Hand-over note, after the visit to the rice growers' cooperative

The members farm small, soft fields between low levees and can no longer find hands to plant them. They want a five-row ride-on rice transplanter for one driver.

**Fixed by what they own**
- Rows are 300 mm apart, to suit their weeders.
- Nursery mats are 280 x 580 mm with 28 mm of soil, and weigh up to 6 kg wet.
- Petrol is the fuel at hand.

**Planting**
- Hills 140 to 190 mm apart and 15 to 35 mm deep, both adjustable.
- 1.2 m/s at 180 mm spacing.
- 300 m at that spacing before anyone reloads, with a spare mat aboard for each row.
- Depth must hold with one wheel in a 100 mm rut.
- A stone must not break anything.
- The next pass's centre line marked to within 50 mm.
- Two granular products: one dosed evenly over the mats, one scattered behind. Both stop when planting stops.

**Getting about**
- Mud lies 150 to 300 mm deep over the hardpan. The belly must stay out of it, and the planting gear must rise 250 mm clear of it for turns.
- Turning radius no more than 1.2 m at the centre line.
- 1.5 m/s between fields, over low levees.

**Size and load**
- For sheds and trailers: 3.5 m long, 2.5 m wide and 2.1 m high with everything raised, and 650 kg empty.
- The driver weighs 75 kg and may put it all on one foot anywhere on the floor.

We expect 2,000 a year. It is a middle-priced machine: buyers compare prices, but a breakdown in planting week costs them more.

The maker is an ordinary farm-machinery works with cutting, machining, welding and painting. Regional suppliers offer the usual castings, forgings, plastics, rubber, gears, springs, electronics and complete drive units.

The designer's answer:

**What the mud and the mats demand**

At 1.2 m/s and 180 mm, each row plants 6.7 hills a second. Loaded, the machine weighs about 690 kg: 515 kg empty (an estimate, without nose weights), the driver, sixteen mats and some granules. I rate the rear wheels at 700 N m each and the front at 300. That pulls 2 x 700/0.425 + 2 x 300/0.305 = 5.3 kN, three quarters of the loaded weight, which is about what grip allows.

**Keeping the belly out of 300 mm of mud**

A straight front axle would put the gearbox at the wheel centre, 305 mm up. The box reaches 116 mm below its axis, so it would clear only 189 mm. I therefore raise both axles to 533 mm. At the rear, a 15:57 spur pair drops 108 mm to each 850 mm wheel. At the front, the drive runs down each kingpin through two mitre pairs. Apart from the lower front drums, the rear drop cases then reach lowest, to 314 mm. The tie-rod joints lie at 375.

**Engine to four wheels**

A 9 kW engine at 3,600 rpm gives 23.9 N m. On 125 mm pulleys that pulls 382 N, shared by two XPB belts. They drive a hydrostatic unit with a 6:1 reduction, so one lever sets speed and direction. The wheels reach 3,600/6/3.8/3.8 = 41.6 rpm at the rear, or 1.85 m/s. The front pair matches that within 1%.

The countershaft feeds both axles and, with the planter off, carries 2 x 700/3.8 + 2 x 300/2.71 = 590 N m. In a 19 mm hexagon that is about 460 MPa of shear, equivalent to 790 MPa. It is 42CrMo4 at 40 HRC, which yields at about 1,150. The planter's drive adds up to 120/0.56 = 214 N m at wide spacing, which makes about 1,080 MPa, and closer hills pass the yield. Before release, the hydrostatic unit's pressure must be limited to suit, or the shaft thickened; full pull while planting is then to be tested.

A rear differential would let one wheel spin in a soft spot. Instead each side has a 200 N m clutch, against 184 needed, and a cable from the steering frees the inner wheel in tight turns.

The gearbox and drop cases are die-cast A380, with bearing seats bored in one setting. The axles' mitre pairs run in steel drums welded to their tubes, because most of these also carry wheel loads.

**Steering**

The servo gives 500 N m. Straight ahead, nearly 400 reaches the knuckles. At full lock the inner one turns about 2.4 times as fast as the servo's arm, which leaves it about 200. If one driven wheel bites while the other slips, the shaft in its kingpin twists the knuckle with 300 N m. The wheel's pull takes back 300/0.305 x 0.13 = 128, which leaves 172 to hold.

**Two claws on a rotor**

A crank with one claw a row would need 400 rpm, and a rotor with two needs 200. At equal throw the crank's shaking forces would be four times as high.

Five round gears would carry the claw round without tilting it, in a circle 168 mm high. Elliptical gears, bored 3 mm off centre, make it nod, so it cuts from the sloping mat and sets the seedling upright. A cam then releases a sprung push rod, which strips the seedling off.

Each machine has 25 such gears, 50,000 a year, so they are sintered. Rotor and arm halves are die-cast.

**Driving the planter**

The planting shaft is rated at 120 N m and 250 rpm, which is 3.1 kW. Electric motors would draw 260 A at 12 V, so a telescopic Cardan shaft does it, through a five-speed spacing gearbox. Three chain cases serve the five rows. Two more of the same cases drive the take-off and the feed, so one die makes ten halves a machine. Each planting case has a 40 N m clutch that slips on a stone and re-engages in phase.

**Feeding the mats**

The platform shuttles 270 mm on a self-reversing screw, 26 cuts a stroke, and belts then step the mats 14.4 mm. Two mats a lane give 1,160/14.4 x 26 = 2,090 hills, or 377 m at 180 mm. Six shelves hold the spares. The lanes are moulded PP, 10,000 a year.

**Depth, rut and lift**

Three hollow HDPE floats ride on the mud. They are rotation-moulded, since a few thousand a year would not repay dearer tools. A hand lever shifts them against the claws. Feelers that lie on the centre float and a lower link tell the controller, which works the lift valve.

Parallel links lift the planter 2 x 580 x sin 31° = 597 mm. The 45 mm cylinder pushes 15.9 kN at 10 MPa. Fully raised, its worst position, that gives 15.9 x 300/778 = 6.1 kN at the hitch, against about 2.1 kN of loaded planter.

A 100 mm rut tilts the 1.1 m track by 5.2°. An actuator levels ±7° with 1,200 N x 0.215 m = 258 N m. The loaded platform at its stroke's end asks about 95 kg x 9.81 x 0.135 = 126 N m, the full hopper at its right end about 2.5 x 9.81 x 0.87 = 21 more, and the overhang of the granule tube's drive box about 3. Springs at the actuator's pin give at once, before the motor reacts.

**A floor that takes one foot**

The deck is 4 mm ASA, vacuum-formed, which suits a large shallow skin at 2,000 a year. From the step to beside the bonnet, bearers of 30 mm square tube and two plates leave gaps of about 80 mm at most. A strip as wide as a 100 mm foot then sees 7.5 x 80²/8 = 6,000 N mm, or 22 MPa, against a yield of about 45. At twice the pitch it would see nearly 100. The bonnet and hood need louvres, and the bonnet bosses too, so they are injection-moulded.

**Markers and granules**

Each marker swings 84° on a self-locking 12 N m motor. Arm and wheel, about 1 kg some 0.5 m out, need 5. A friction hinge lets the arm fold when it hits a levee.

An auger in a tube over the platform doses the mats, and a disc scatters the second product behind. Both follow pulses from the planting shaft. The tube runs 28 mm past the right-hand mat, to carry its drive box there: over the mat, the box would leave about 30 mm of the edge without granules. The hopper's spout stands 20 mm to the right of the last outlet, so that the auger feeds it, and the drain lies under the spout.

**Wiring and hoses**

With lamps on, the controller's circuit draws 16.5 A, or 19.5 with one marker moving, on a 20 A fuse. That should carry only about 15 for long, so it must grow to 25, once plug and leads are shown to stand it. The harness follows the top link, under its front pivot and over its rear one, so it slackens as the planter sinks. Hoses run under the deck to the valve on the mast.

**Building and servicing**

The chassis is welded in a jig. Take-off, front axle, racks, rear axle, steering and engine follow, then links, wheels and bodywork. The planter is built aside, pinned to the links and joined to its shaft. Two wing screws free the hood. A cock on the cylinder locks the planter up for work beneath it. The battery is reached only by unbolting the seat base.

**Check against the brief**

- **Rows, spacing, depth:** met. Rows are 300 mm apart, hills 120 to 210 mm and depth 12 to 42 mm.
- **Mat width:** just missed. The model's mat is 276 mm wide, and its lanes leave 2 x (142.6 - 3) = 279 under it, against 280. Their walls must move out.
- **Speed:** met by ratio, with 1.5 m/s planting at 180 mm and 1.85 m/s travelling. Power isn't shown: at 1.2 m/s, full pull takes 5.3 x 1.2 = 6.4 kW and the planter up to 2.5, nearly all of the engine's 9 before losses. The pull in deep mud must be measured before release.
- **Range and spares:** met, with six spare mats and 377 m. If the last 140 mm of mat, which lies below the belts, doesn't slide down by itself, 331 m remain.
- **Mud:** partly missed. The chassis and drop cases stay out of 300 mm of mud, by only 14 mm at the lowest point, but the sealed lower front drums reach down to 235 mm and run in it. Before release, the cooperative must say whether it accepts that. If not, the front wheels must grow to at least 2 x (300 + 70) = 740 mm, and the front axle be redrawn for them, with slower gearing and more room for the tyres, both above them and, at full lock, beside the rails. The raised floats clear 300 mm of mud by about 340.
- **Rut:** met with the platform centred, 5.2° of 7°, but missed at its stroke's end. There the springs give 14.5 mm, so the actuator must move 215 x sin 5.2° + 14.5 = 34 mm, and has 30 each way. It needs a longer stroke. Holding depth at speed is to be tested. The platform's swing uses up to 14.5 of the springs' 15 mm, and their fatigue margin is thin, an estimated 1.2. Stronger ones with more travel must be drawn before release.
- **Stones:** to be tested.
- **Turning:** the inner wheel's lock gives 1.04 m and the outer's 0.74, so one must scrub. Met on paper, to be tested in mud.
- **Marking:** met. The groove's middle is about 1,490 mm out, against 1,500.
- **Granules:** both stop with planting. Even dosing is met by layout on four mats: each mat has six outlets 46 mm apart, the outer ones 276/2 - 2.5 x 46 = 23 mm from its edges, which is half a pitch. On the right-hand mat it is missed at the outer edge: the last outlet stands over the drain plug's sloping foot, 46 mm wide, which throws its granules inward and leaves up to 46 mm of the edge short. Before release, the foot must shrink to 24 mm, which clears the falling granules by 20 - 6/2 - 24/2 = 5 mm. At the stroke's end the drive box reaches 1,043 mm from the centre line, inside the machine's 1,108. The dose across the mats is to be tested.
- **Size:** met at 3.05 m long (3.13 m at mid-lift), 2.22 m wide and 1.85 m high.
- **Mass:** open. The estimate is 515 kg of the 650 allowed, without the nose weights that levees call for; the machine is to be weighed with them.
- **Floor:** met by the strip sum. A hard heel is to be tested.
- **Levees:** missed until the nose has weights. The raised planter takes roughly 160 kg off the front axle, so steep banks may have to be climbed in reverse. Forwards, it could rear up and fall back on the driver: before release, the nose needs weights, sized to hold the front wheels down on the steepest levee, out of the 650 - 515 = 135 kg to spare. Whether that is enough has to be shown, and whether the front drive and steering, sized for 300 N m a wheel, stand the firmer grip.
- **Price:** not costed.

The changes named above are not in the model yet: among others, it still has no nose weights, the drain plug's wide foot, and the smaller front wheels with their present axle and gearing.

Other compromises remain. Single rows can't be shut off, and nothing warns of an empty lane. A lever sets the claws to take 11 to 17 mm of mat, but the belts always step 14.4. The 4.5 l tank lasts only about an hour at full load. The belt-stepping lever's press fit holds an estimated 12 N m against 10, so it has to be tested with wet mats at full planting speed.

design.py (build123d, millimetres) builds the pieces and their assembly, and ends with product, the parts list, where each made piece names the folder of its shop programs. Part 1 of 8:

FILE: design.py
"""Five-row ride-on rice transplanter. x points right, y forward and z up, from the hardpan under the rear axle."""
import math
from contextlib import contextmanager
from functools import cache

from build123d import *


def polar(r, angle):
    return r * math.cos(math.radians(angle)), r * math.sin(math.radians(angle))


def both(*spots):
    return [(x, y * side) for x, y in spots for side in SIDES]


def slot(a, b, r):
    return [(*a, r), (*b, r)]


def moved(spot, by):
    return spot[0] + by[0], spot[1] + by[1]


def corners(x0, x1, y0, y1, r):
    return [(x1 - r, y0 + r, r), (x1 - r, y1 - r, r), (x0 + r, y1 - r, r), (x0 + r, y0 + r, r)]


X, Y, Z = Vector(1, 0, 0), Vector(0, 1, 0), Vector(0, 0, 1)
CUT = Mode.SUBTRACT
SIDES = (1, -1)

# Shop allowances and shared standards
STOCK = 0.5  # a side, on cast faces that are machined
GRIND = 0.1  # a side, on hardened seats
DRAFT = 2
LEAD_IN = 0.5
TIGHT, DRIVEN, SOFT_GRIP, RUBBER_GRIP = 0.02, 0.04, 0.09, 0.7  # interference of a bearing or pin, of a hub that carries torque, in plastics, and of a rubber plug
HEX, HEX_SLIP = 19, 19.1  # drive shafts across flats, and their bores
CLEARANCE = {3: 3.4, 4: 4.5, 5: 5.5, 6: 6.6, 8: 9, 10: 11, 12: 13.5}
PILOT, TAPPING_CLEAR = 3.3, 4.8  # for 4.2 tapping screws
PITCH = {3: 0.5, 4: 0.7, 5: 0.8, 6: 1, 8: 1.25, 10: 1.5, 12: 1.75}
TUBE_WALL, THIN_WALL, ROD_BEND = 2, 1.5, 20
STRUTS = {6: (10, 1.5), 8: (12, 1.5), 10: (16, 2.5)}  # tubes welded through a hollow section, so that a bolt can't crush it
STRUT_HOLE = {d: size[0] + 0.2 for d, size in STRUTS.items()}
BEARINGS = {6006: (30, 55, 13), 3006: (30, 55, 19), 6206: (30, 62, 16), 32006: (30, 55, 34), 6804: (20, 32, 7), 6805: (25, 37, 7)}  # bore, outside, width
JOURNAL, SEAT, SEAT_W = BEARINGS[6006]
JOURNAL_FIT = JOURNAL + 0.015  # m5
PAIR_W, DOUBLE_W, SEAL_W, CAST_LEAD_IN = BEARINGS[32006][2], BEARINGS[3006][2], 4, 1.5
CLIP_GROOVE, CLIP_END, HEX_COLLAR = 1.35, 4.5, 10  # DIN 471 19 on the turned end of a hexagon shaft, and the width of a clamp collar

# Rotor
ROW, CASE_HALF = 300, 45
ROTOR_ANGLE = 32
ROTOR_M, ROTOR_TEETH, ROTOR_FACE, ROTOR_PLAY = 2, 21, 12, 0.18
ECCENTRIC, SUN_ANGLE = 3, 156  # an arm turns 54 degrees from the mat to the mud, which stands the seedlings up
TIMING_FLAT, TIMING_MARK, KEY_PIN = 1.5, (ECCENTRIC + 14, 0), (3, 8)
GEAR_STEP = ROTOR_M * ROTOR_TEETH
ARM_RADIUS = 2 * GEAR_STEP
ROTOR_PLANE, ROTOR_DEPTH, ROTOR_WALL, ROTOR_FLOOR, ROTOR_BOSS = 84, 24, 3.5, 27, 31.5  # the plane from the middle of its chain case
ROTOR_RIM = [(ARM_RADIUS, 0, 32), (0, 0, 38), (-ARM_RADIUS, 0, 32), (0, 0, 38)]
ROTOR_LUGS, ROTOR_LUG_H = both((62, 41), (-62, 41)), 11
IDLER_SPOTS, PLANET_SPOTS = [(s * GEAR_STEP, 0) for s in SIDES], [(s * ARM_RADIUS, 0) for s in SIDES]
ROTOR_SHAFT_D, ROTOR_SHAFT_END, CROSS_PIN_AT, CROSS_PIN_D = 17, 128, 119, 6
SUN_HUB, SUN_HEAD, SUN_FLATS, PLANET_HUB, PLANET_HEAD, PLANET_FLATS = 25, 40, 23, 20, 32, 14
ROTOR_SEALS = {6805: 32, 6804: 26}  # outside diameter of the seal beside each bearing
CAM_SHAFT_D = 10
PIN_SEAT, SUN_SEAT, PLANET_SEAT = CAM_SHAFT_D - TIGHT, SUN_HUB + TIGHT - DRIVEN, PLANET_HUB + TIGHT - DRIVEN
THRUST = ROTOR_FACE / 2 + 0.2
DRAG_GAP = 0.7  # for the wave washer that holds each planet against one flank

# Planting arm, from its shaft: X toward the claw, Y up
ARM_TILT = -11
ARM_DEPTH, ARM_WALL, ARM_HUB, ARM_DOGS = 17, 3, 24, 28
ARM_RIM = [(-1, 0, 21), (2, -22, 9), (22, -15, 12), (30, 0, 11), (31, 38, 8), (-6, 38, 8)]
ARM_BOLTS, CLAW_BOLTS, CLAW_SET = [(46, -12), (-28, 11)], [(24, 53), (50, 53)], 1.5
ARM_BUSH, ARM_SEAL, ARM_SEAL_W, GREASE_SPOT, GREASE_HOLE = 12, 14, 3, (14, 24), 8
ROD_Y, ROD_D, ROD_HEAD, ROD_TIP, ROD_STROKE, CUSHION_T = 34, 8, 12, 107, 14.8, 9
CUSHION_AT = ROD_HEAD + ROD_STROKE
SPRING_SEAT, SPRING_D, SPRING_WIRE, SPRING_FREE = -34, 16, 1.8, 72
BUSH_FROM, BUSH_TO, BUSH_D = 44, 64, 14
ROD_MOUTH = BUSH_TO + SEAL_W + 0.1
LEVER_PIVOT, LEVER_NOSE, LEVER_PIN_D, CAM_W, CAM_BORE = (21, -14), 2, 6, 8, CAM_SHAFT_D + 0.02
CAM_LOW, CAM_HIGH, CAM_DROP, CAM_RISE = 7.2, 16.5, -66, (25, 145)
CLAW_T, CLAW_GAP, CLAW_BACK, CLAW_TIP = 1.5, 14, 63, (128, 42)
TIE_BAR_T = 4
PUSH_ROD = [(20, -4, 0), (ROD_D, 0, ROD_TIP - ROD_HEAD)]
SUN_SLEEVE, SUN_BORE, SUN_TONGUE = [(SUN_HUB + TIGHT, -ROTOR_FACE / 2, ROTOR_BOSS + 0.5), (SUN_HEAD, ROTOR_BOSS + 0.5, ROTOR_PLANE - CASE_HALF - 0.2)], 17.5, 5.5
PLANET_SLEEVE, PLANET_BORE, PLANET_TONGUE = [(PLANET_HUB + TIGHT, -ROTOR_FACE / 2, ROTOR_BOSS + 0.5), (PLANET_HEAD, ROTOR_BOSS + 0.5, ROW / 2 - ARM_HUB - ROTOR_PLANE - 0.1)], CAM_SHAFT_D + 0.1, 4.5
CAM_SHAFT = [(CAM_SHAFT_D + TIGHT / 2, ROTOR_PLANE - ROTOR_DEPTH, ROTOR_PLANE - THRUST), (CAM_SHAFT_D - 0.02, ROTOR_PLANE - THRUST, ROW / 2 + ARM_DOGS + 0.3)]  # pressed in, then f7
KEY_SPOTS = (ROTOR_PLANE - ROTOR_FACE / 2 - DRAG_GAP - 1.7, ROW / 2)  # the pins that clock the shaft in the rotor, and the cam on the shaft

# Chain case, from its head: X toward the cross shaft
CHAIN_PITCH, SPROCKET_TEETH, CHAIN_SPAN = 12.7, 14, 304.8  # 08B, 24 links between centres
SPROCKET_R, SPROCKET_TIP = CHAIN_PITCH / 2 / math.sin(math.pi / SPROCKET_TEETH), 2.6
CASE_DEPTH, CASE_DOGS, CASE_WALL = 26, 50, 3
CASE_RIM, CASE_HEAD = slot((0, 0), (CHAIN_SPAN, 0), 42), [(-36, -36, 18), (20, -28, 26), (20, 28, 26), (-36, 36, 18)]
STAY_LUGS = [(-32, 61), (22, 61)]
CASE_LUGS, CASE_LUG_H = both(*STAY_LUGS, (150, 49), (325, 45)), 12
CASE_EAR, CASE_EAR_T = both((CHAIN_SPAN + 68, 22)), 6
CASE_BEARING, COLLAR, CASE_SEAL = 26, 14, 23
CASE_DOWELS, CASE_DOWEL_D, TENSIONER_AT, TENSIONER_NECK = [(100, 0), (CHAIN_SPAN + 54, 0)], 6, 215, (12, 3)
HUB_END = CASE_BEARING + SEAT_W
GUARD_TUBE_D = 44
ROTOR_SHAFT = [(ROTOR_SHAFT_D - 0.04, -ROTOR_SHAFT_END, -HUB_END), (22, -HUB_END, HUB_END), (ROTOR_SHAFT_D - 0.04, HUB_END, ROTOR_SHAFT_END)]
END_PIN_AT = CASE_DOGS + CROSS_PIN_D / 2 + 0.3
SINGLE_SHAFT = [(ROTOR_SHAFT_D - 0.04, -END_PIN_AT - 9, -HUB_END), *ROTOR_SHAFT[1:]]


# The planter's mitre drive, from where its axes meet
MITRE_M, MITRE_TEETH, MITRE_PLAY = 4, 18, 0.5
MITRE_TOE, MITRE_HEEL, MITRE_BACK = 25, MITRE_M * MITRE_TEETH / 2, 42
MITRE_BALL, MITRE_ROOM, MITRE_MOUTH, MITRE_WALL = 61, 56, 78, 5
PEG_AT, PEG_D, PEG_H = 68, 14, 4
MITRE_LUGS, MITRE_LUG_H = [(56, -48), (54, 52), (-54, 52), (-56, -48)], 13
SLEEVE_D, SLEEVE_BORE, SHORT_SLEEVE, SLIT = 64, 50, 42, 0.6
SLEEVE_SEAT = SEAT - TIGHT

# The six mitre drives of the axles, each in a steel drum, from where their axes meet
BEVEL_M, BEVEL_TOE, BEVEL_BACK = 5, 31, 52
BEVEL_HEEL, PAIR_END = BEVEL_M * MITRE_TEETH / 2, BEVEL_BACK + PAIR_W
BACK_CONE = [(BEVEL_HEEL - 1, BEVEL_HEEL + 0.5), (BEVEL_HEEL + 3.5, BEVEL_HEEL - 4)]  # radius and height
HUB_THREAD, DRIVE_SEAL, DRIVE_HUB = (JOURNAL, 1.5, PAIR_END + 2, PAIR_END + 13), 28, PAIR_END + 21  # the thread's diameter, pitch and ends
WHEEL_MITRE_HUB = [(JOURNAL_FIT, BEVEL_BACK, BEVEL_BACK + DOUBLE_W)]
DRIVE_MITRE_HUB = [(JOURNAL_FIT, BEVEL_BACK, PAIR_END - 1), (DRIVE_SEAL, PAIR_END - 1, HUB_THREAD[2]), (JOURNAL, *HUB_THREAD[2:]), (DRIVE_SEAL, HUB_THREAD[3], DRIVE_HUB)]
DRUM_D, DRUM_WALL, DRUM_PILOT, DRUM_PORT, DRUM_HALF, DRUM_END = 140, 5, 132, SLEEVE_D + 0.1, BEVEL_BACK + 2, BEVEL_BACK + 8
DRUM_BOLT_R, DRUM_BOSS = 57, (68, DRUM_END, 82)
DRUM_BOLTS, DRUM_DRAIN = both(polar(DRUM_BOLT_R, 32), polar(DRUM_BOLT_R, 148)), (0, -DRUM_BOLT_R)
DRUM = [(DRUM_D, -DRUM_HALF, DRUM_HALF)]
DRUM_BORE = [(DRUM_PILOT, -DRUM_HALF, 3 - DRUM_HALF), (DRUM_D - 2 * DRUM_WALL, 3 - DRUM_HALF, DRUM_HALF - 3), (DRUM_PILOT, DRUM_HALF - 3, DRUM_HALF)]
DRUM_FLANGE = [(DRUM_PILOT - 0.06, BEVEL_BACK, DRUM_HALF), (DRUM_D, DRUM_HALF, DRUM_END)]
DRUM_COVER_BORE = [(SLEEVE_SEAT, *WHEEL_MITRE_HUB[0][1:]), (SLEEVE_BORE, WHEEL_MITRE_HUB[0][2], DRUM_BOSS[2])]
SIDE_CLUTCH, CLUTCH_SOCKET, RELEASE_AT, RELEASE_HOLE = 62, 25, 20, 8  # from the outer end of its axle tube

# Wheels and axles
REAR_R, REAR_X, FRONT_R, FRONT_X, WHEELBASE, KINGPIN_X = 425, 550, 305, 540, 1050, 410
SPUR_M, SPUR_FACE, SPUR_PRESSURE, SPUR_PLAY = 3, 20, 25, 0.25
PINION_TEETH, SECOND_TEETH, WHEEL_TEETH, BIG_HEX = 15, 21, 57, 32
DROP, SECOND_SPAN = SPUR_M * (PINION_TEETH + WHEEL_TEETH) / 2, SPUR_M * (SECOND_TEETH + WHEEL_TEETH) / 2
AXLE_Z, PROP_X, PLATE = REAR_R + DROP, 160, 6
RAIL_X, RAIL_Z, RAIL_TUBE, RAIL_ENDS = 270, 605, (30, 60, 4), (-75, 1680)
RAIL_OUT, HANGER_BOLTS = RAIL_X + RAIL_TUBE[0] / 2, [(-45, RAIL_Z - AXLE_Z), (45, RAIL_Z - AXLE_Z)]
REAR_HANGER_BOLTS = [*HANGER_BOLTS, (200, RAIL_Z - AXLE_Z)]

# Drop case, from its wheel shaft: X toward the pinion
DROP_HALF, DROP_DEPTH, GEAR_CASE_WALL, LEAD_DEPTH = 40, 18, 4, 40
HANGER_T, AXLE_TIE_D, AXLE_TIES = 10, 20, both((12, 60))
DROP_X = RAIL_OUT + HANGER_T + DROP_HALF
DROP_RIM = [(0, 0, 97), (DROP, 0, 42)]
DROP_BOLTS = both(polar(102, 150), polar(102, 75), moved((DROP, 0), polar(47, 50)))
DROP_DOWELS, GEAR_DOWEL_D, DOWEL_LUG = [(-103, 0), (DROP + 48, 0)], 8, 8
REAR_HUB, REAR_HUB_AF, WHEEL_HEX, WHEEL_HEX_SLIP, WHEEL_HEX_L, HUB_DRAW, WHEEL_THREAD = (-55, 35), 55, 25, 25.06, 45, 0.5, 24  # the shaft ends HUB_DRAW inside its hub
TRUMPET, TRUMPET_END, TRUMPET_SEAT, TRUMPET_SEAL, TRUMPET_RIBS = (104, 72), REAR_X - DROP_X + REAR_HUB[0] - 2, (137, 153), 42, 6
DROP_PINION = [(JOURNAL_FIT, -37, -24), (36, -24, -SPUR_FACE / 2), (SPUR_M * (PINION_TEETH + 2), -SPUR_FACE / 2, SPUR_FACE / 2), (36, SPUR_FACE / 2, 24), (JOURNAL_FIT, 24, 37)]
WHEEL_SHAFT = [(JOURNAL_FIT, -37, -24), (37, -24, TRUMPET_SEAT[0]), (JOURNAL_FIT, *TRUMPET_SEAT), (JOURNAL - 0.05, TRUMPET_SEAT[1], REAR_X - DROP_X + REAR_HUB[1] - HUB_DRAW)]

# Gearbox, seen from the right, from the front axle
GEARBOX_HALF, GEARBOX_DEPTH, INPUT_ANGLE = 70, 48, 110
COUNTER_SPOT = (-SECOND_SPAN, 0)
INPUT_SPOT = moved(COUNTER_SPOT, polar(DROP, INPUT_ANGLE))
GEARBOX_RIM = [(0, 0, 97), (*INPUT_SPOT, 42), (*COUNTER_SPOT, 97)]
GEARBOX_BOLTS = [polar(102, -50), polar(102, 50), moved(COUNTER_SPOT, polar(102, 195)), moved(COUNTER_SPOT, polar(102, 265))]
GEARBOX_DOWELS = [(103, 0), moved(COUNTER_SPOT, polar(103, 230))]
HST_BOLTS = [polar(46, 75), polar(46, 168)]
GEARBOX_OUT, STAGE_X, SPACER_TUBE = GEARBOX_HALF + PLATE, 30, (28, 3)
DRUM_STUB = [(SLEEVE_D, BEVEL_BACK, PROP_X - GEARBOX_OUT), (JOURNAL + 9.95, PROP_X - GEARBOX_OUT, PROP_X - GEARBOX_HALF + 2.5)]
DRUM_STUB_BORE = [(JOURNAL, BEVEL_BACK, DRUM_STUB[1][2])]

# The planter's roll pivot and its barrel, from their mitre; kingpin and knuckle have the same bushes, nearer to theirs
KING_SPAN, KING_SHOULDER, KING_FLANGE, KING_WASHER = AXLE_Z - FRONT_R, 100, (58, 2.5), 2
KING_BUSH, END_BUSH, END_BUSH_AT = (45, 50, 20), (35, 39, 20), 143  # bore, outside, length
KING_THRUST = END_BUSH_AT + END_BUSH[2]
KING_CLIP = KING_THRUST + KING_WASHER + 0.2
ROLL_PIVOT = [(SLEEVE_D, MITRE_BACK, KING_SHOULDER - KING_FLANGE[1]), (KING_BUSH[0] - 0.04, KING_SHOULDER - KING_FLANGE[1], END_BUSH_AT - 2), (END_BUSH[0] - 0.04, END_BUSH_AT - 2, KING_CLIP),
              (33, KING_CLIP, KING_CLIP + 1.6), (END_BUSH[0] - 0.04, KING_CLIP + 1.6, 170)]
ROLL_PIVOT_BORE = [(SLEEVE_SEAT, MITRE_BACK, MITRE_BACK + SEAT_W), (48, MITRE_BACK + SEAT_W, MITRE_BACK + SEAT_W + 3), (24, MITRE_BACK + SEAT_W + 3, 170)]
BARREL_END = KING_SPAN - MITRE_BACK
ROLL_BARREL = [(SLEEVE_D, KING_SHOULDER, BARREL_END)]
ROLL_BARREL_BORE = [(KING_BUSH[1] - TIGHT, KING_SHOULDER, END_BUSH_AT), (END_BUSH[1] - TIGHT, END_BUSH_AT, KING_THRUST), (SLEEVE_BORE, KING_THRUST, BARREL_END - SEAT_W), (SLEEVE_SEAT, BARREL_END - SEAT_W, BARREL_END)]
KING_RISE, KNUCKLE_FOOT = 16, KING_SPAN - BEVEL_BACK
KINGPIN = [(d, max(a - KING_RISE, BEVEL_BACK), b - KING_RISE) for d, a, b in ROLL_PIVOT]
KINGPIN_BORE = [(ROLL_PIVOT_BORE[-1][0], BEVEL_BACK, KINGPIN[-1][2])]
KNUCKLE = [(SLEEVE_D, KING_SHOULDER - KING_RISE, KNUCKLE_FOOT)]
KNUCKLE_BORE = [*((d, a - KING_RISE, b - KING_RISE) for d, a, b in ROLL_BARREL_BORE[:2]), (SLEEVE_BORE, KING_THRUST - KING_RISE, KNUCKLE_FOOT - DOUBLE_W), (SLEEVE_SEAT, KNUCKLE_FOOT - DOUBLE_W, KNUCKLE_FOOT)]

# Rims and tyres
REAR_RIM_R, REAR_RIM_TUBE, SPOKE_D, SPOKE_WALL, SPOKES, PADDLES, PADDLE_REACH = 390, (25, 25, 2.5), 27, 3, 6, 12, 65
FRONT_RIM_R, FRONT_RIM_BAR, FRONT_WIDTH, FRONT_LUGS, DISC_T = 264, (5, 70), 80, 20, 5
FRONT_HUB, HUB_AF, FRONT_RIBS = (-34, 36), 50, (90, 210, 330)
STUB_AXLE = [(22, -BEVEL_BACK - DOUBLE_W, -BEVEL_TOE), (36, -BEVEL_TOE, BEVEL_BACK), *WHEEL_MITRE_HUB, (JOURNAL - 0.05, BEVEL_BACK + DOUBLE_W, FRONT_X - KINGPIN_X + FRONT_HUB[1] - HUB_DRAW)]

# Steering
STEER_Y, STEER_Z, PITMAN, PITMAN_SPREAD, STEER_LOCK, STEER_RATIO = 1235, 406, 160, 20, 38, 15
STEER_ARM, STEER_ARM_ANGLE, STEER_ARM_T, STEER_PIN = 115, 10, 10, 14
BALL_D, BALL_DROP, BALL_STUD, BALL_SHANK, TIE_ROD_D, TIE_ROD_FROM, TIE_ROD_THREAD = 22, 17, 43, (26, 62), 18, 42, 24  # from the middle of the ball
STOP_T, STOP_REACH, HORN_R = 20, (46, 64), 9
POST_TUBE_D, POST_TUBE_WALL, POST_FOOT, POST_HEAD, POST_BOLTS = 48, 3, 8, 1290, [polar(37, 45 + 90 * k) for k in range(4)]
STEER_ARM_END = moved((KINGPIN_X, WHEELBASE), polar(STEER_ARM, -90 - STEER_ARM_ANGLE))
TIE_ROD = math.dist(STEER_ARM_END, (PITMAN_SPREAD, STEER_Y - PITMAN))

# Chassis
RAIL_IN, RAIL_TOP, RAIL_UNDER = RAIL_X - RAIL_TUBE[0] / 2, RAIL_Z + RAIL_TUBE[1] / 2, RAIL_Z - RAIL_TUBE[1] / 2
CROSS_TUBES, ENGINE_BEARERS, ENGINE_FEET = (90, 290), (1370, 1530), 140
SQUARE_TUBE, BEARER_HALF, BEARER_SCREWS, DECK_BEARERS, FENDER_Y, FENDER_Z = (30, 30, 2), 540, (-480, -380, 380, 480), (600, 820), 200, 896
SIDE_BEARER, SIDE_BEARER_SCREW, STEP_BEARERS, FENDER_RAILS = 245, 215, (500, 710), (335, 495)
FLOOR_BEARER, FRONT_BEARER, FRONT_SCREWS, TOE_BEARER = 930, 1040, (-450, 450), 1140
NOSE_BEARER, NOSE_SCREWS, OUTRIGGERS = 1640, (-240, 240), (1240, 1350)
EDGE_X, EDGE_ENDS, EDGE_KNEE, EDGE_ANGLE, EDGE_BEND = BEARER_HALF + SQUARE_TUBE[0] / 2, (STEP_BEARERS[0] - SQUARE_TUBE[0] / 2, 1660), 860, 17.5, 150  # the tube inside each skirt of the deck
EDGE_SLOPE = math.tan(math.radians(EDGE_ANGLE))
EDGE_PATH = [(EDGE_X - max(y - EDGE_KNEE, 0) * EDGE_SLOPE, y, 0) for y in (EDGE_ENDS[0], EDGE_KNEE, EDGE_ENDS[1])]
SHIELD, SHIELD_TOP, SHIELD_T, SHIELD_BOLTS = (-205, 125), 946, 1.5, (-170, 90)
OIL_TANK, OIL_SPOT, OIL_BOLTS = (120, 160, 230), (150, 645), [(-55, 20), (55, 20), (-30, 217)]
COOLER_PORTS = (45, 80)
DECK_Z, DECK_T = 780, 4
BEARER_Z = DECK_Z - DECK_T - SQUARE_TUBE[1] / 2
MAST_X, MAST_TOP, SEAT_Y, SEAT_BOLTS = 110, 985, 610, both((70, 110), (-70, 110))
STEER_BOLTS, STEER_PLATE_T = [polar(68, 45 + 90 * k) for k in range(4)], 10

# Lift
LINK, LINK_ANGLE, LINK_PIVOTS, LINK_PIN, LINK_TUBE, EYE_D, EYE = 580, 31, [(-5, 652), (-5, 952)], 20, (30, 30, 3), 34, 64
HITCH_PINS = [moved(at, polar(LINK, 180 - LINK_ANGLE)) for at in LINK_PIVOTS]
LONG_EYE, LOWER_LINK_X = 2 * MAST_X - EYE - 0.8, MAST_X + PLATE + 0.3 + EYE / 2
CYLINDER_LENGTH = math.dist(LINK_PIVOTS[0], HITCH_PINS[1])

# Planting take-off
PTO_Z, PTO_CHAIN_Y, PTO_JOINT_Y, SPACING_RATIO, YOKE, YOKE_PIN = AXLE_Z + math.sqrt(CHAIN_SPAN ** 2 - PROP_X ** 2), 400, 170, 0.56, 55, 44
PTO_LEAN = math.degrees(math.acos(-PROP_X / CHAIN_SPAN))
SPACING_FACE, SPACING_BOLTS = 339, [polar(52, PTO_LEAN + turn) for turn in (60, 180, 300)]
CRANK_Y, CRANK_Z, BELT_X, PULLEY_R, SHAFT_FLAT, HST_RATIO = 1450, 690, -220, 62.5, 11, 6
GROOVE_W, GROOVE_TOP, GROOVE_DEPTH, GROOVE_ANGLE, GROOVES, PULLEY_HALF, V_BELT_H = 14, 3.5, 14, 34, (-9.5, 9.5), 22, 13  # SPB grooves to ISO 4183, from their datum, and the XPB belt's height
PULLEY_DISH, PULLEY_SCREW = (76, 16), 20  # the dish clears the hydrostatic unit's nose
BELT_RUN = moved((CRANK_Y - WHEELBASE, CRANK_Z - AXLE_Z), (-INPUT_SPOT[0], -INPUT_SPOT[1]))

DECK_RIM, DECK_SKIRT = [(560, 500, 40), (500, 830, 100), (290, 1640, 60), (-290, 1640, 60), (-500, 830, 100), (-560, 500, 40)], 60
PEDAL_SPOT, PEDAL_BOLTS = (350, 1140), [(0, -35), (0, 35)]
DECK_WINDOWS = [(-225, 225, 1175, NOSE_BEARER, 30), (-122, 122, 430, 800, 15), (PEDAL_SPOT[0] - 24, PEDAL_SPOT[0] + 24, PEDAL_SPOT[1] - 51, PEDAL_SPOT[1] + 51, 8)]
FENDER_X, FENDER_RIM, FENDER_DROP, FENDER_T = 305, corners(-80, 320, -290, 290, 50), 55, 4
SEAT_BASE = [(0, -310, 310, 90, 880, 90), (90, -302, 302, 99, 870, 90), (165, -288, 288, 116, 850, 86), (210, -262, 262, 145, 815, 75)]
BONNET = [(0, -290, 290, 1150, 1670, 100), (110, -284, 284, 1155, 1660, 100), (205, -268, 268, 1163, 1634, 100), (272, -235, 235, 1173, 1578, 92), (310, -180, 180, 1186, 1490, 75)]
DASH = [(0, -150, 150, 1196, 1420, 55), (45, -144, 144, 1199, 1402, 52), (80, -128, 128, 1203, 1368, 42)]
BONNET_SCREWS, DASH_SCREWS, COVER_T, BONNET_T = [(side * 300, y) for side in SIDES for y in (1290, 1400)], [(-160, 1310), (160, 1310)], 3, 3.5
HOOD_SEAM, HOOD_SCREWS, LAMP_LEADS = 1488, [(side * 300, 1560) for side in SIDES], [(-25, 1436), (25, 1436)]
DASH_Z, COLUMN, COLUMN_D, COLUMN_WALL, KEY_HOLE = DECK_Z + BONNET[-1][0], (700, 1330), 20, 3, 19
DECK_EDGE, DECK_DRAFT, FENDER_EDGE, FENDER_DRAFT = 16, 5, 24, 8
VENTS, INTAKES, INTAKE_ENDS = {1515: 175, 1543: 170, 1571: 165, 1599: 155, 1624: 140}, (200, 228), (1290, 1440)  # place and half length
KEY_SPOT, LEVER_SPOTS, LEVER_HOLE, LAMP_SPOTS = (38, 1335), [(-78, 1275), (78, 1275)], 12, [(-60, 1458), (60, 1458)]
SWITCH_SPOTS = {"marker switch": (-8, 1335), "lamp switch": (-48, 1340)}
MAIN_BOARD, MAIN_BOARD_Y, BOARD_INSET, BOARD_CORNER, HARNESS_HOLE, HARNESS_D = (130, 80), 1335, 6, 2, (50, 1265), 30
MAIN_PLUGS = {1: (46, -29), 2: (-48, 30), 3: (-24, 30), 4: (0, 30), 5: (22, 30), 6: (40, 30), 7: (24, -30), 8: (-17, -30), 10: (-48, -14), 11: (-31, -14), 12: (3, -30)}
BOARD_RESTS = [(59, -34), (-59, 34), (-12, 20), (14, -22), (-32, -24)]  # posts that back the plugs
SMALL_PLUGS, PLUG_TOP = {1: (-3.5, -17), 2: (-16, 17), 3: (2, 17), 4: (12, -17)}, 10
POWER_PITCH, POWER_TOP, POWER_PEG, POWER_PEGS = 5.7, 15, 3, [(6.03, -6.17), (6.03, 6.17)]  # the supply's header, Molex Mega-Fit 76829-0002
BATTERY_SPOT, TANK_SPOT, FEET, FILLER, POLES, POLE_TOP = (200, 660), (-200, 660), [(0, -116), (0, 116)], 44, both((-35, 70)), 186
FILLER_SPOT, FILLER_HOLE = (-30, 0), 48
STEP_Y, STEP_SPAN, STEP_D, STEP_WALL, STEP_BOLTS, FOOT_PLATE = 565, 230, 22, 4, (-88, 88), 12
RAIL_BOLTS = [y for y, _ in REAR_HANGER_BOLTS] + [WHEELBASE + y for y, _ in HANGER_BOLTS] + [STEP_Y + y for y in STEP_BOLTS]
STEP_PATH = [(x, side * STEP_SPAN / 2, z) for side in SIDES for x, z in [(RAIL_OUT + FOOT_PLATE, RAIL_Z), (385, RAIL_Z), (510, 705), (630, 530)][::side]]

# Racks for spare mats
RACK_Y, POST_SPAN, POST_X, POST_TOP, POST_D, HOOP_SPAN, HOOP_D, HOOP_ENDS = 1000, 340, 645, 1335, 28, 340, 24, (1165, 1700)
POST_PATH = [(RAIL_OUT + PLATE + FOOT_PLATE, 622, 0), (380, 622, 0), (540, 645, 0), (POST_X, 725, 0), (POST_X, POST_TOP, 0)]
HOOP_X, SHELF_LEVELS, SHELF, SHELF_ARM_D, SHELF_SCREWS = 690, (1195, 1405, 1615), (335, 652), 16, both((170, HOOP_SPAN / 2))
HOOP_PATH = [(side * HOOP_SPAN / 2, z, 0) for side in SIDES for z in HOOP_ENDS[::side]]
SHELF_ARM = [(x, side * HOOP_SPAN / 2, 0) for side in SIDES for x in (HOOP_D / 2, 290)[::side]]
RACK_TIE_Z, POST_TIE_Z, POST_CAP, CAP_SCREW, POST_WALL, POINTER_D = 1195, 855, 85, 62, 2.5, 10
CAP_Z, SHELF_RIBS = POST_TOP + 3 - POST_CAP, {0: 275, 85: 275, -85: 275, 225: 315, -225: 315}  # each rib's place and end
STEP_BEND, POST_BEND, HOOP_BEND, SHELF_ARM_BEND = 36, 85, 60, 40
POINTER_Z, POINTER = 762, [(0, 0, 0), (285, 0, 0), (285, 230, 0)]

# Planter, seen from the right, from the rotors' axis
ROTOR_Y, ROTOR_Z, SLOPE = -1110, 825, 56
CASES = {"left": (-1.5 * ROW, (-1, 1)), "middle": (-ROW / 2, (1,)), "right": (1.5 * ROW, (-1, 1))}  # place, and the sides that have a rotor
FEED_CASE_X, FEED_SPOT = ROW / 2, moved((CHAIN_SPAN, 0), polar(CHAIN_SPAN, SLOPE))
FEED_Y, FEED_Z = ROTOR_Y + FEED_SPOT[0], ROTOR_Z + FEED_SPOT[1]
BEAM_SPOT, BEAM_TUBE, BEAM_HALF, GUARD_BOLTS = (420, 5), (50, 50, 3), 700, (645, 685)
TOWER_X, PIVOT_PLATE, CHEEK_X, CHEEK_T = FEED_CASE_X - CASE_EAR_T - PLATE, (84, 10), 615, 8
FITTING_T = 5  # the bearing caps, marker brackets and take lever on the cheeks
CROSS_SHAFT_HALF = 1.5 * ROW + END_PIN_AT + 9
GUARD_D, GUARD_WALL, GUARD_BEND, GUARD_FRONT = 25, 4, 50, moved(BEAM_SPOT, (-BEAM_TUBE[0] / 2 - 12.5, 0))
GUARD_PATH = [(630, *GUARD_FRONT), (900, *GUARD_FRONT), (900, 60, 45), (730, 60, 45)]

# Hitch and roll
HITCH_FACE, HITCH_T, ROLL_RANGE, ROLL_X, ROLL_PINS, ROLL_EYE, ROLL_PIN = FEED_Y + KING_SHOULDER, 10, 7, -215, (900, 1230), 27, 12
SLIDER, ROLL_GUIDE, ROLL_BUSH, ROLL_GIVE, ROLL_LUG_T = (60, 32, 40), 28, 23, 15, 8  # the guide pin's distance from the actuator, and how far the springs give each way
ROLL_SPRING, ROLL_SPRING_FREE = (29, 4, 60), 76  # outside, wire and fitted length; the pair gives 48 N/mm, 38 N m a degree of roll
INPUT_JOINT_Y = FEED_Y + BARREL_END + COLLAR + YOKE + 1
CARDAN_RUN = Vector(0, INPUT_JOINT_Y - PTO_JOINT_Y, FEED_Z - PTO_Z)
VALVE_BOLTS, TOWER_SENSOR, CAP_BOLTS = [(300, 900), (300, 950)], (520, 150), [polar(side * 41, SLOPE) for side in SIDES]
MAST_SENSOR, FLOAT_SENSOR, SENSOR_EARS, FEELER, FEELER_TIP = (20, 700), (515, -50), both((0, 20)), 110, 6

DEPTH_SPOT, DEPTH_D, DEPTH_WALL, DEPTH_HALF, DEPTH_RANGE, DEPTH_CLAMP = (420, -46), 25, 4, 1.5 * ROW + 50, [-4.6, 1.8], (500, 60)
FLOAT_PIVOT, FLOAT_PIN, FLOAT_TOP, BRACKET_T, DEPTH_LEVER_T = (150, -90), 8, -115, 3, 12
NOSE_PIN, NOSE_PIN_D, NOSE_PLAY, FLOAT_HANG, FLOAT_SWING = (490, -62), 12, 2.5, 5.5, 10  # lifted, a float hangs nose down on this pin of the frame
FLOAT_KEEL, FLOAT_CROWN, FLOAT_WALL, FLOAT_NOSE, INSERT_D = 16, 14, 3.5, 640, 9.1  # the claws reach 12 to 42 under the soles
FLOAT_ARMS = {"left float": [(-1.5 * ROW + 35, 1)], "centre float": [(-92, 1), (92, -1)], "right float": [(1.5 * ROW + 35, 1)]}  # place, and the side that the bracket leaves free
BRACKET_SCREWS, SIDE_TAILS, CENTRE_TAILS = [(-32, 27), (32, 27)], [0], [-ROW / 2, ROW / 2]
TAIL = [(52, -160, 22), (75, -100, -25), (75, 225, -25)]
SIDE_FLOAT = TAIL + [(165, 345, 50), (120, FLOAT_NOSE - 90, 90)]
SIDE_FLOAT += [(-x, y, r) for x, y, r in SIDE_FLOAT[::-1]]
CENTRE_FLOAT = [(0, 250, -52), (72, 140, 20), (78, 88, -22), (75, -100, -25), (98, -160, 22), (202, -160, 22), (225, -100, -25), (112, FLOAT_NOSE - 90, 90)]
CENTRE_FLOAT += [(-x, y, r) for x, y, r in CENTRE_FLOAT[:0:-1]]

# Markers, in the platform's axes
MARKER_PIVOT, MARKER_W, MARKER_WHEEL, MARKER_SWING, MARKER_ROD = (750, 165), -230, (210, 715), 84, 10
FOLD_AT, FOLD_SWING, FOLD_STOP, CRANK_T = (75, 23), 60, 22, 5  # the breakaway hinge, along the arm and off the crank
MARKER_PATH = [(0, FOLD_AT[0] + 25, 0), (0, 560, 0), (MARKER_WHEEL[0], 640, 0), (MARKER_WHEEL[0], MARKER_WHEEL[1] + 30, 0)]
MARKER_BOLTS, MARKER_RING, MARKER_PADDLES = both((0, 27)), 108, 6

# Platform: u across, v up the slope, w out of it, from the guide rail's corner
RAIL_CORNER, SHUTTLE, STROKE, FEED_TURNS, OVERRUN = (194, 56), 100, 270, 13, 1
FEED_LEAD = STROKE / FEED_TURNS  # 26 hills across a mat
POST_U, POST_W, POST_ENDS, POST_TUBE = 600, -50, (24, 665), (30, 30, 2)
TRACKS, GUIDE_HALF, CLAW_SLOT, CLAW_SLOT_V, CLAW_SLOT_R = (75, 640), 890, 20, (-20, 23), 6.5
GUIDE_BOLT_V, SCREW_D, NUT_D, FOLLOWER_U, FOLLOWER_PIN = 35, 24, 44, 435, 12
POST_MID = POST_W - POST_TUBE[1] / 2
TAKE_SPOT, TAKE_D, TAKE_CAM, TAKE_THROW, TAKE_SWING, TAKE_CLAMP, TAKE_PIN = (104, POST_MID - 1.5), 12, 26, 4, 48, 46, (4, 24)
TAKE_TRAVEL = TAKE_THROW * math.sin(math.radians(TAKE_SWING))  # of the guide rail each way, so that a claw takes 11 to 17 of the mat
SLIDE_T, SLIDE_PINS, SLIDE_PIN_D, SPINE = 12, (58, 138), 10, (24, 46)
SLIDE_U = POST_U - POST_TUBE[0] / 2 - SLIDE_T / 2 - 0.3
STRIKER_R, STRIKER_T, STRIKE = 62, 12, (154, 59)  # the nose's angles where it meets the step lever and where it lets go
TO_LEFT_END = 360 * (STROKE / 2 + SHUTTLE) / FEED_LEAD
STRIKER_NOSE = (STRIKE[1] + TO_LEFT_END) % 360


def on_slope(v, w):
    """A place of the platform, as the planter is drawn."""
    return moved(moved(RAIL_CORNER, polar(v, SLOPE)), polar(w, SLOPE + 90))


FEED_V, FEED_W = tuple((Vector(FEED_SPOT) - Vector(RAIL_CORNER)).rotate(Axis.Z, -SLOPE))[:2]

LANES, LANE_ENDS, LANE_T, LANE_FLOOR, DIVIDER = [ROW * k for k in range(-2, 3)], (50, 1050), 3, -7, 30
PLATFORM_HALF, SIDE_T, SIDE_W = 2.5 * ROW, 3, (-48, 30)
LANE_RIBS, LANE_SCREWS, EXTENSION_SCREWS = (-128, -14, 14, 128), [(u, v) for u in (-95, 95) for v in TRACKS], [(-95, 1025), (95, 1025)]
ROLLERS, ROLLER_W, ROLLER_D, ROLLER_HEX, BELT_U, BELT_WIDTH, BELT_T, CLEAT = (140, 405), -23, 38, 14, 72, 90, 3, 3.5
BEARER_U, BEARER_T, BEARER_SCREW_U, BEARER_SCREW_V, ROLLER_BUSH = 119.5, 2, 134.5, (200, 345), 20
TRACK_HALF, TRACK_W, TRACK_SLOT, TRACK_SCREWS = 20, -35, 9.5, [(side * 12, LANE_FLOOR - 4) for side in SIDES]
STEP_LEVER, STEP_LEVER_ANGLE, STEP_TURN, STEP_SWING = 98, 222, 37.5, 39  # a step moves the belts 14.4, which is what a claw takes
STEP_SPRING, STEP_SPRING_FREE, STEP_HOOK = (10, 1.2), 62, moved(polar(40, STEP_LEVER_ANGLE), polar(6.5, STEP_LEVER_ANGLE - 90))  # outside and wire
ANCHOR_V, ANCHOR_SCREWS = 280, [(FOLLOWER_U - ROW - BEARER_SCREW_U, y) for y in (15, 40)]
COVER_RIM, COVER_DEPTH, COVER_MID, COVER_SCREWS, COVER_SEAM = corners(50, 1062, -47, 47, 38), 32, -12, (520, 800, 1000), 850
TOP_ROD, FOOT_ROD, TOE_ROD, RETAINER_D, WIRE_D, WIRE_U, WIRE_W = (784, 123), (65, 97), (42, 46), 8, 5, 70, 42
TOP_ROD_ENDS, CLIP, GRIP_U, GRIP, GRIP_D, GRIP_LUG = (-856, 800), 32, -222, 70, 14, (24, 19)
WIRE_PATH = [(FOOT_ROD[0] - 6.5, FOOT_ROD[1] + 10, 0), (FOOT_ROD[0] - 6.5, WIRE_W, 0), (TOP_ROD[0] - 6.5, WIRE_W, 0), (TOP_ROD[0] - 6.5, TOP_ROD[1] + 8, 0)]
MAT, MAT_FROM, BLADES = (276, 580, 28), 0.2, 150  # the tray's standard size
SHAFT_BEARER_SCREWS = [(BEARER_SCREW_U, v) for v in BEARER_SCREW_V]

SPRING_ANCHOR_SCREWS = [(-BEARER_SCREW_U, ANCHOR_V - y) for _, y in ANCHOR_SCREWS]
LANE_UNDER = [(MAT[0] / 2 + 4, LANE_FLOOR), (MAT[0] / 2 + 7, DIVIDER - LANE_T), (ROW / 2, DIVIDER - LANE_T)]
CLUTCH_D = 24
CLUTCH_SEAT = CLUTCH_D + TIGHT - DRIVEN

# Tube applicator, from its axis, seen from the right
DOSER_Y, DOSER_Z, DOSER_D, DOSER_FLAT, DOSER_ENDS, AUGER_DROP, AUGER_D = -820, 1374, 86, 40, (-860, 866), 26, 28
STAY_BAR, STAY_U, STAY_ENDS, STAY_FEET, STRAP_T = (20, 20), PLATFORM_HALF + SIDE_T, (1040, 1400), (1060, 1130), 6
STAY_Y = DOSER_Y + DOSER_FLAT + STRAP_T + STAY_BAR[1] / 2
STAY_SPOTS = [tuple(Vector(STAY_Y - ROTOR_Y - RAIL_CORNER[0], z - ROTOR_Z - RAIL_CORNER[1]).rotate(Axis.Z, -SLOPE))[:2] for z in STAY_FEET]

DOSER_SCREWS, MOTOR_SCREWS, DOSER_HOPPER_X, DRAIN_X, OUTLET_D, DRAIN_D = [(-24, 26), (24, 26)], [(-24, -AUGER_DROP), (24, -AUGER_DROP)], 835, 835, 6, 12
SLEEVE_L, SLEEVE_GAP, BOX_KNOB, OUTLET_PITCH = 10, 5, (45, 98), MAT[0] / 6
# Six outlets lie across each mat; spout, drain and drive box stand to the right of the last
OUTLETS = [SHUTTLE + lane + (k - 2.5) * OUTLET_PITCH for lane in LANES for k in range(6)]
STRAP, STRAP_SCREWS, SPINDLE_HOLE = 190, (SHUTTLE + STAY_U + STAY_BAR[0] / 2 - DOSER_HOPPER_X, 170), 8
BOX_RIM, BOX_DEPTH, BOX_LID, BOX_POSTS, BOX_BOARD = corners(-62, 38, -131, 79, 20), 118, 20, [(-40, 58), (20, -56)], (-18, -92)
DOSER_HOPPER = [(0, -30, 30, -30, 30, 28), (35, -62, 62, -42, 42, 30), (75, -82, 82, -51, 51, 28), (115, -87, 87, -53.5, 53.5, 27), (150, -89.5, 89.5, -55, 55, 25), (175, -91, 91, -56, 56, 24)]
DOSER_NECK, SPOUT_D, STEM, HOPPER_FOOT_T, HOPPER_FOOT_SCREWS, LID_SKIRT, LID_TAB = 1470, 24, 137, 2, [(-58, 0), (-38, 0)], 18, (26, 22)

# Spreader, from the middle of its tray
SPREADER = Vector(15, -1235, 1131)
SPREADER_BODY = [(0, -196, 196, -115, 75, 14), (45, -194, 194, -113, 74, 14), (160, -186, 186, -65, 70, 14)]
TOWER, SOCKET_H, THROAT = [(157, -72, 72, -45, 41.5, 12), (239, -70, 70, -43, 40, 12)], 28, 14
SPREADER_HOPPER = [(0, -36, 36, -34, 34, 33), (30, -38, 38, -36, 36, 34), (105, -138, 138, -72, 72, 36), (165, -148, 148, -80, 80, 34)]
TRAY_SCREWS, KNOBS, KNOB_Z, SLOT_H = [(side * 205, y) for side in SIDES for y in (-70, 45)], (-126, -50), 130, 40
DISC_SPOT, DISC_D, BRIDGE, BRIDGE_Z, TRAY_BOARD = (0, -38), 130, 85, 42, (-138, 16)
BOARD_COVER, COVER_FLANGE, COVER_HIGH, COVER_HOLE, GASKET_T = corners(-42, 42, -32, 32, 7), corners(-47, 47, -37, 37, 9), 56, 14, 1.5
COVER_EARS = both((0, 41))
CABLE_HOLE, CABLE_HOLE_D, POT_HOLE, GATE_T, PLANTER_JUNCTION = (-100, 52), 9, 10, 1, (55, -570, 975)
WING, NECK_SCREW, BAR_BOLTS = [(66, -57), (180, -90)], 16, (-166, 135, 222)
GATE_STROKE, SOLENOID_X, SOLENOID_SCREWS, MOUNT_BOLTS = 15, 26, [(47, -8), (47, 8)], [(-45, 52), (45, 52)]
BAG = [(232, (0, -20), 100), (255, (0, -38), 145), (305, (0, -40), 175), (365, (0, -18), 125), (395, (0, 0), 50), (422, (0, -3), 72)]  # along the arch
SMALL_BOARD, ARCH_D, ARCH_BEND, ARCH_Y, ARCH_Z, FOOT_T = (70, 50), 22, 44, -1149, 1357, 4
FOOT_X = [CASES[name][0] + CASE_LUG_H for name in ("middle", "right")]
ARCH_PATH = [(FOOT_X[0] - ARCH_D / 2, ROTOR_Y, 897), (FOOT_X[0] - ARCH_D / 2, ROTOR_Y, 960), (-238, -1190, 1150), (-222, ARCH_Y, 1260), (-222, ARCH_Y, ARCH_Z),
             (469, ARCH_Y, ARCH_Z), (469, ARCH_Y, 1215), (FOOT_X[1] - ARCH_D / 2, -1170, 1130), (FOOT_X[1] - ARCH_D / 2, ROTOR_Y, 897)]


# ---------------------------------------------------------------- features


def place(origin, z=Z, x=None):
    return Location(Plane(origin, x_dir=x, z_dir=z))


def rod(d, a, b, mode=Mode.ADD):
    a, b = Vector(a), Vector(b)
    add(Solid.make_cylinder(d / 2, (b - a).length, Plane(a, z_dir=b - a)), mode=mode)


def post(d, z0, z1, at=(0, 0), mode=Mode.ADD):
    rod(d, (*at, min(z0, z1)), (*at, max(z0, z1)), mode)


def holes(d, spots, z0=-500, z1=500):
    add([Solid.make_cylinder(d / 2, z1 - z0, Plane((*at, z0))) for at in spots], mode=CUT)


def boss(d, z0, z1, at=(0, 0), mode=Mode.ADD, draft=DRAFT):
    """A drafted round, d across at z0 and narrower toward z1."""
    high = abs(z1 - z0)
    add(Solid.make_cone(d / 2, d / 2 - high * math.tan(math.radians(draft)), high, Plane((*at, z0), z_dir=(0, 0, z1 - z0))), mode=mode)


def block(x0, x1, y0, y1, z0, z1, mode=Mode.ADD):
    add(Solid.make_box(x1 - x0, y1 - y0, z1 - z0, Plane((x0, y0, z0))), mode=mode)


def prism(face, z0, z1, mode=Mode.ADD, on=Plane.XY):
    extrude(on.offset(z0) * face, z1 - z0, dir=on.z_dir, mode=mode)


def slab(face, z0, z1, on=Plane.XY):
    return Solid.extrude(on.offset(z0) * face, on.z_dir * (z1 - z0))


def polygon(points, radius=0.0):
    face = Face(Wire.make_polygon(points))
    return face.fillet_2d(radius, face.vertices()) if radius else face


def disc(d, at=(0, 0)):
    return Pos(at) * Face(Wire.make_circle(d / 2))


def panel(x0, x1, y0, y1, r):
    return outline(corners(x0, x1, y0, y1, r))


def hexagon(across_flats):
    return polygon([polar(across_flats / math.sqrt(3), 60 * k) for k in range(6)])


def outline(corners, grow=0.0):
    """The face inside a band drawn anticlockwise round circles (x, y, r); a negative r is a hollow corner."""
    circles = [(Vector(x, y), r + grow) for x, y, r in corners]
    normals, edges = [], []
    for (a, ra), (b, rb) in zip(circles, circles[1:] + circles[:1]):
        along, lean = (b - a).normalized(), (ra - rb) / (b - a).length
        normals.append(along * lean + along.cross(Z) * math.sqrt(1 - lean * lean))
    for k, (centre, r) in enumerate(circles):
        before, after = normals[k - 1], normals[k]
        edges.append(Edge.make_tangent_arc(centre + before * r, Z.cross(before), centre + after * r))
        edges.append(Edge.make_line(centre + after * r, circles[(k + 1) % len(circles)][0] + after * circles[(k + 1) % len(circles)][1]))
    return Face(Wire(edges))


def tub(rim, z0, z1, edge=0.0, grow=0.0, mode=Mode.ADD, draft=DRAFT):
    """A drafted body on the outline rim, full size at z0, its far edge rounded."""
    lean = abs(z1 - z0) * math.tan(math.radians(draft))
    body = Solid.make_loft([Pos(0, 0, z) * outline(rim, g).outer_wire() for z, g in ((z0, grow), (z1, grow - lean))], ruled=True)
    add(body.fillet(edge, body.edges().group_by(Axis.Z)[-1 if z1 > z0 else 0]) if edge else body, mode=mode)


def shell(rim, high, wall, edge, draft=DRAFT):
    tub(rim, 0, high, edge, draft=draft)
    tub(rim, 0, high - wall, edge - wall, -wall, CUT, draft)


def skin(rows, wall=0.0, mode=Mode.ADD, ruled=False):
    """A body lofted through rows (z, x0, x1, y0, y1, corner radius); with wall, the room inside it."""
    wires = []
    for k, (z, *sides, r) in enumerate(rows):
        low, high = rows[max(k - 1, 0)], rows[min(k + 1, len(rows) - 1)]
        inset = [wall * math.hypot(1, (high[i] - low[i]) / (high[0] - low[0])) * (1 if i % 2 else -1) for i in range(1, 5)]
        wires.append(Pos(0, 0, z) * outline(corners(*(s + i for s, i in zip(sides, inset)), r - wall)).outer_wire())
    add(Solid.make_loft(wires, ruled), mode=mode)


def lowered(rows, wall):
    """The rows, ending one wall under the last."""
    share = wall / abs(rows[-1][0] - rows[-2][0])
    return rows[:-1] + [tuple(a + (b - a) * share for a, b in zip(rows[-1], rows[-2]))]


def hood(rows, wall, ruled=False):
    """A shell through rows, open at the first and closed at the last."""
    skin(rows, ruled=ruled)
    skin(lowered(rows, wall), wall, CUT, ruled)


def screw_boss(at, z0, z1):
    """A moulded boss from z0 to its face at z1, cored for a 4.2 tapping screw."""
    boss(9.5, z0, z1, at, draft=1)
    boss(PILOT, z1, z1 + math.copysign(min(abs(z1 - z0) - 1, 30), z0 - z1), at, CUT, 0.5)


def drafted(face, z0, z1, draft=1.0, mode=Mode.ADD):
    extrude(Pos(0, 0, z0) * face, abs(z1 - z0), dir=(0, 0, z1 - z0), taper=draft, mode=mode)


def angle_plate(base, upright, thickness):
    """Two faces joined by a bend along X: base lies on z = 0 toward +Y, upright rises from y = 0; both begin two thicknesses from the corner."""
    x0, x1 = max(f.bounding_box().min.X for f in (base, upright)), min(f.bounding_box().max.X for f in (base, upright))
    prism(base, 0, thickness)
    prism(upright, -thickness, 0, on=Plane.XZ)
    add(Solid.revolve(polygon([(x0, 2 * thickness, 0), (x1, 2 * thickness, 0), (x1, 2 * thickness, thickness), (x0, 2 * thickness, thickness)]), 90, Axis((0, 2 * thickness, 2 * thickness), -X)))


def profile(steps, inside=False):
    """Radius and height along steps (d, from, to), with a lead-in on each edge that stands out; narrow grooves stay square."""
    way = -1 if inside else 1
    points = []
    for k, (d, z0, z1) in enumerate(steps):
        for other, z, toward in ((k - 1, z0, 1), (k + 1, z1, -1)):
            free = not 0 <= other < len(steps)
            broken = free or way * (d - steps[other][0]) > 2 * LEAD_IN and steps[other][2] - steps[other][1] > 2
            points += [(d / 2 - way * LEAD_IN, z), (d / 2, z + toward * LEAD_IN)][::toward] if broken else [(d / 2, z)]
    return points


def spun(points, mode=Mode.ADD, axis=Axis.Z):
    """The solid of revolution of points (radius, height)."""
    plane = Plane(axis.position, z_dir=axis.direction)
    add(Solid.revolve(plane * polygon([(r, 0, z) for r, z in points]), 360, axis), mode=mode)


def turned(outside, inside=()):
    ends = profile(inside, True)[::-1] if inside else [(0, outside[-1][2]), (0, outside[0][1])]
    spun(profile(outside) + ends)


def tapped(d, mouth, depth, way=-Z):
    """A blind thread and the drilled room under it."""
    mouth = Vector(mouth)
    rod(d, mouth, mouth + way * depth, CUT)
    rod(d - PITCH[d], mouth, mouth + way * (depth + 3 * PITCH[d]), CUT)


def plate(face, thickness, *drilled, windows=()):
    """A flat piece on z = 0; drilled: (diameter, spots) for each size of hole."""
    with BuildPart() as piece:
        prism(face, 0, thickness)
        for window in windows:
            prism(window, 0, thickness, CUT)
        for d, spots in drilled:
            holes(d, spots)
    return piece.part


def tube(d, wall, length, *drilled):
    """Tube along Z, or bar if wall is 0; drilled: (diameter, heights) of cross holes along Y."""
    with BuildPart() as piece:
        post(d, 0, length)
        if wall:
            post(d - 2 * wall, 0, length, mode=CUT)
        for size, heights in drilled:
            for z in heights:
                rod(size, (0, -d, z), (0, d, z), CUT)
    return piece.part


def box_tube(w, h, wall, length, *drilled):
    """Hollow section along Z; drilled: (diameter, direction, points) through both walls."""
    with BuildPart() as piece:
        with BuildSketch():
            RectangleRounded(w, h, 2 * wall)
            RectangleRounded(w - 2 * wall, h - 2 * wall, wall, mode=CUT)
        extrude(amount=length)
        for d, way, spots in drilled:
            for at in spots:
                rod(d, Vector(at) - way * max(w, h), Vector(at) + way * max(w, h), CUT)
    return piece.part


def bent(path, radius, d, wall=0.0):
    """Rod or tube bent through the corner points of path."""
    with BuildPart() as piece:
        with BuildLine() as line:
            FilletPolyline(*path, radius=radius)
        with BuildSketch(Plane(path[0], z_dir=Vector(path[1]) - Vector(path[0]))):
            Circle(d / 2)
            if wall:
                Circle(d / 2 - wall, mode=CUT)
        sweep(path=line.wire())
    return piece.part


def half_tooth(module, teeth, pressure, play, radius):
    """Half the angle, in degrees, that an involute tooth takes at radius."""
    pitch = module * teeth / 2
    base = pitch * math.cos(math.radians(pressure))
    involute = lambda r: math.tan(a := math.acos(min(base / r, 1))) - a
    return math.degrees((math.pi * module / 2 - play) / 2 / pitch + involute(pitch) - involute(radius))


def gear_face(module, teeth, pressure, play, mitre=False, oval=1):
    """Involute teeth, the first on +X; for a mitre gear, those of its back cone as they cross the plane of its heel. oval: an elliptical gear's width over its length."""
    spread = math.sqrt(2) if mitre else 1
    spot = lambda r, angle: (polar(r, angle)[0], oval * polar(r, angle)[1])
    pitch = module * teeth * spread / 2
    root, tip = pitch - 1.25 * module, pitch + module
    foot = max(root, pitch * math.cos(math.radians(pressure)))
    seen = lambda r: pitch / spread * math.tan(math.pi / 4 + math.atan(r / pitch - 1)) if mitre else r
    flank = [(seen(r), spread * half_tooth(module, teeth * spread, pressure, play, r)) for r in (foot, (foot + tip) / 2 - 0.2 * module, tip)]
    root, foot, flare, edges = seen(root), seen(foot), flank[0][1] + 0.5 * mitre, []
    for k in range(teeth):
        angle, following = 360 * k / teeth, 360 * (k + 1) / teeth
        rising, falling = [spot(r, angle - h) for r, h in flank], [spot(r, angle + h) for r, h in flank[::-1]]
        floor = [spot(root, angle + flare), spot(root, following - flare)] if root < foot else []
        gap = [falling[-1], *floor, spot(foot, following - flank[0][1])]
        edges += [Edge.make_three_point_arc(*rising), Edge.make_line(rising[-1], falling[0]), Edge.make_three_point_arc(*falling)]
        edges += [Edge.make_line(a, b) for a, b in zip(gap, gap[1:])]
    return Face(Wire(edges))
